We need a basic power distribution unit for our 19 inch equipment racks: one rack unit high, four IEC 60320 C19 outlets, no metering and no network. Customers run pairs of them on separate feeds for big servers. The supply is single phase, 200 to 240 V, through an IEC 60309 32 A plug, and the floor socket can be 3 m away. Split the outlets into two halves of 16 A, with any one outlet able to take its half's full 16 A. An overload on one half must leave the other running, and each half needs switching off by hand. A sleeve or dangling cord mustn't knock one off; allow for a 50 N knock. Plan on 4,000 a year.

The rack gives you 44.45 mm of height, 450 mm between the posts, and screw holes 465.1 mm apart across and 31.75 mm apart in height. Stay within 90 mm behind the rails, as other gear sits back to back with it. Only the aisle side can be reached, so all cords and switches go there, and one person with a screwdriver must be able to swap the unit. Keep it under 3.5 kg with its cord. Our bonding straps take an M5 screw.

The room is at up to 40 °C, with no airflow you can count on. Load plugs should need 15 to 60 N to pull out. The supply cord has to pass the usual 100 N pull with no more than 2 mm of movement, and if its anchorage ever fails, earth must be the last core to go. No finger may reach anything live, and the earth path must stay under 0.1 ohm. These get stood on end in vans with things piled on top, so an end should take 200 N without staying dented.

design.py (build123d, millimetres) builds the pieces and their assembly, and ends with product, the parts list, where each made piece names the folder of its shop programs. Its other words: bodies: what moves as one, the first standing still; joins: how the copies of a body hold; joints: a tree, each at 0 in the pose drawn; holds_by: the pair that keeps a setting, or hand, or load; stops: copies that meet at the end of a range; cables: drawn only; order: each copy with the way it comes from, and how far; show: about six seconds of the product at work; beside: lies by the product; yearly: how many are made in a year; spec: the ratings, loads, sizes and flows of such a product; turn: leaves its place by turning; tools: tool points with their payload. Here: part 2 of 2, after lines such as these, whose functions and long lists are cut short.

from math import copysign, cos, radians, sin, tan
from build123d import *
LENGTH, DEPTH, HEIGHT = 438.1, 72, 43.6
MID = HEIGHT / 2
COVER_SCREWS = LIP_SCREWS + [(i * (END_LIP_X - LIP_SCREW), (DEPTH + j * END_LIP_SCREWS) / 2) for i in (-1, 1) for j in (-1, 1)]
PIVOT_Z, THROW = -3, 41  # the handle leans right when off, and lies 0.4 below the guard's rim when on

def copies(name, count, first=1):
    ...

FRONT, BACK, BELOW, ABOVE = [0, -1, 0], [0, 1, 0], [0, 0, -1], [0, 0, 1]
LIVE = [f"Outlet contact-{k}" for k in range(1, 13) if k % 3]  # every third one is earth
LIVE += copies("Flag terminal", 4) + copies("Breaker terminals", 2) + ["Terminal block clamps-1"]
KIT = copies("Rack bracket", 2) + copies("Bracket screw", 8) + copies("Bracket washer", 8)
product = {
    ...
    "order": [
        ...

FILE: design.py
        {"group": "cover", "steps": [{"put": ["Cover-1"]}, {"put": ["Cover earth stud-2"], "from": BELOW, "travel": 15},
                                     *[{"put": [part], "from": ABOVE, "travel": 15} for part in ("Earth washer-3", "Earth lug-2", "Earth washer-6", "Earth nut-3")]]},
        {"put": ["@cover"], "from": BELOW, "travel": 20},
        {"put": copies("Cover screw", len(COVER_SCREWS)), "from": BELOW, "travel": 10},
        {"put": KIT, "from": ABOVE, "travel": 50},
    ],
    "beside": KIT,

    "show": [{"move": {"breaker 1": 2 * THROW}, "seconds": 1.5}, {"move": {"breaker 2": 2 * THROW}, "seconds": 1.5},
             {"move": {"breaker 1": 0}, "seconds": 1.5}, {"move": {"breaker 2": 0}, "seconds": 1.5}],
    # The watts pass through to the loads; 12.5 at most stay in the case as heat
    "spec": {"volts": 230, "watts": 7400, "ip": 20, "grams": 2780, "celsius": [-15, 60],
             "mates": [["Outlet body-1", "C19"], ["Mains plug-1", "IEC 60309 32"]],
             "swap": {"pull": FRONT, "grip": "Chassis-1", "tools": True},
             "amps": {"Outlet contact-1": 16},
             "live": {part: 230 for part in LIVE},
             "loads": [{"on": "Cord grip-1", "newtons": 100, "way": FRONT}, {"on": "Outlet body-1", "newtons": 60, "way": FRONT},
                       {"on": "Outlet cap-1", "newtons": 75, "way": BACK}, {"on": "Handle guard-1", "newtons": 100, "way": BELOW},
                       {"on": "Chassis-1", "newtons": 250, "way": [1, 0, 0], "at": [-LENGTH / 2, DEPTH / 2, MID]}]},
}
